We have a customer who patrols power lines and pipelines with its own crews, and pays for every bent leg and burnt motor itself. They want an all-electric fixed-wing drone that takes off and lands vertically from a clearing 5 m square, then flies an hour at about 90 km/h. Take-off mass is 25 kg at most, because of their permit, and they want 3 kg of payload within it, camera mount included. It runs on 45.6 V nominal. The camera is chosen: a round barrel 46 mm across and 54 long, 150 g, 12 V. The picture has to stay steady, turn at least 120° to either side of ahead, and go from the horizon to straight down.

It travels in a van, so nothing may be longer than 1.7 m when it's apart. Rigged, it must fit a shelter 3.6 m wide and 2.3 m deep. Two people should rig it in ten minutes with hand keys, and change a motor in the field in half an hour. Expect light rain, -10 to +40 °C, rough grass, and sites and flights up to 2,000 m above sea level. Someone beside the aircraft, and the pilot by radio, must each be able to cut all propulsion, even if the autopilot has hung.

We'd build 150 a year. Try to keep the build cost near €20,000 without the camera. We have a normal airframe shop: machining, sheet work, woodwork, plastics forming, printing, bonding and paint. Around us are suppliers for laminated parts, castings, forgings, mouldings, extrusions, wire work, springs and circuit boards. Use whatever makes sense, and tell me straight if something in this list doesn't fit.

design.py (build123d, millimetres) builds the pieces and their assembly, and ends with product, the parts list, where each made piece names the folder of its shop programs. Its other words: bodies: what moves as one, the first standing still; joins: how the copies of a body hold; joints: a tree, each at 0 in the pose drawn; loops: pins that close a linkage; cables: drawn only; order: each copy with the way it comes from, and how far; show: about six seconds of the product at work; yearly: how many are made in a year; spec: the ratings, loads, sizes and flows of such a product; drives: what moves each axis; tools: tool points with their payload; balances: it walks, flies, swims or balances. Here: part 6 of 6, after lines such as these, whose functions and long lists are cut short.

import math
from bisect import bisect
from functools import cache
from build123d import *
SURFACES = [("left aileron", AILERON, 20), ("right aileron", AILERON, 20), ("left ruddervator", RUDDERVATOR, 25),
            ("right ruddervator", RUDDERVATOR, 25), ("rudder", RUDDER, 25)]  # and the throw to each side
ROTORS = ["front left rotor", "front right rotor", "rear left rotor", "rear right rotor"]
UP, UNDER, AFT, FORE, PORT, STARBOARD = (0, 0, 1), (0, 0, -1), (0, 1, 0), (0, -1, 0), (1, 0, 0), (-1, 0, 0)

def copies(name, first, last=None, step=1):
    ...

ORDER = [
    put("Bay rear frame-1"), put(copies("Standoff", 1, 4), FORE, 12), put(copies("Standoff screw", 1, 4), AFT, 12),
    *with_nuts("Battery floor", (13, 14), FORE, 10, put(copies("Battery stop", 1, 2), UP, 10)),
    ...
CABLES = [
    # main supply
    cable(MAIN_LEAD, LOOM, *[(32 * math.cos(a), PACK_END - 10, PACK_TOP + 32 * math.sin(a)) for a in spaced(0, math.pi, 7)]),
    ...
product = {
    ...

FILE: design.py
    # Rails.
    #   45.6 V (52.2 full) for the motors, 80 A in hover, 140 A in transition, 320 A for seconds: two 6S packs in series, latched main plug and
    #     power switch (each 250 A, and 400 A for 60 s), power board. 25 mm2. On the board a 70 A fuse and a plug for each motor.
    #   45.6 V 5 A for all else, tapped ahead of the switch, so that the aircraft still steers with its motors cut. The 22.2 V backup battery feeds
    #     the same tap, each source through its own diode: without the packs every rail below stays up, for 20 min of glide at 50 W.
    #   7.4 V, 10 A at the peak, for the servos: servo regulator, from 18 V. It is also the autopilot's second supply.
    #   12 V 1.67 A for radio and radars; 5 V 1 A for the autopilot; 5 V 1 A for receivers and sensors: three converters on the power board.
    #     The turret driver makes its own 12 V from the tap. Each is behind its own fuse; all run from 18 V and bear a surge of 100.
    # Motors, all without brake; each controller commutates without sensors.
    #   Four lift motors, 66 A at the peak: an 80 A controller in each pod; board, root plug, boom plug. Two cores of 4 mm2 each, with the CAN pair.
    #   Pusher, 61 A at the peak: a 120 A controller in the cone; board, plug in the tail joint. Two cores of 4 mm2, with the CAN pair.
    #   Five servos, 1.9 A at the peak, each with its own driver and position sensor: 7.4 V and the autopilot's pulses, by the rear root plugs,
    #     the tail joint and the tail plug; of the tail joint's 12 pins they take 8 (two plus, three minus, three pulses), and the pusher's CAN pair 2.
    #   Pan, tilt and roll motors, their encoders and the camera: turret driver, fed from the board, flat leads and a slip ring in each motor.
    # Video: Ethernet from the camera through the slip rings to the turret driver, and by its own lead to the radio.
    # Sensors: the switch's current sensor, the board's divider, RTK receiver with both helix aerials, two compass pucks, radio with rod and blade aerials,
    #   obstacle radar, airspeed sensor, altimeter: each by its own lead to the autopilot. The pitot's two hoses go to the airspeed sensor.
    # Start and stop: the main plug wakes only the avionics, and switches the backup battery in and out. The power switch closes while its enable loop is whole: that runs through the latching
    #   arming button, the radio's normally closed cut relay and, by the board and two more pins of each rear root plug, a latching stop button at each wing tip,
    #   and not through the autopilot. Each of them cuts all five motors.
    "cables": CABLES,
    "order": ORDER,
    "show": [
        {"move": {"left aileron": 20, "right aileron": -20, "left ruddervator": 25, "right ruddervator": 25, "rudder": 25, "pan": -54}, "seconds": 1},
        {"move": {**dict.fromkeys(ROTORS, 1080), "left aileron": -20, "right aileron": 20, "left ruddervator": -25, "right ruddervator": -25, "rudder": -25,
                  "tilt": 60}, "seconds": 2, "steady": True},
        {"move": {**dict.fromkeys(ROTORS, 1800), "pusher": 720, **{name: 0 for name, *_ in SURFACES}, "pan": -140, "roll": 30}, "seconds": 1.5, "steady": True},
        {"move": {"pusher": 2160, "pan": 0, "tilt": 0, "roll": 0}, "seconds": 1.5, "steady": True},
    ],
    "spec": {"size": [3200, 2000, None], "grams": 25000, "volts": 45.6,
             "loads": [{"on": stator, "newtons": 130, "way": list(UP)} for stator in copies("Lift stator", 1, 4)]},  # a rotor's thrust at its motor's peak torque
}
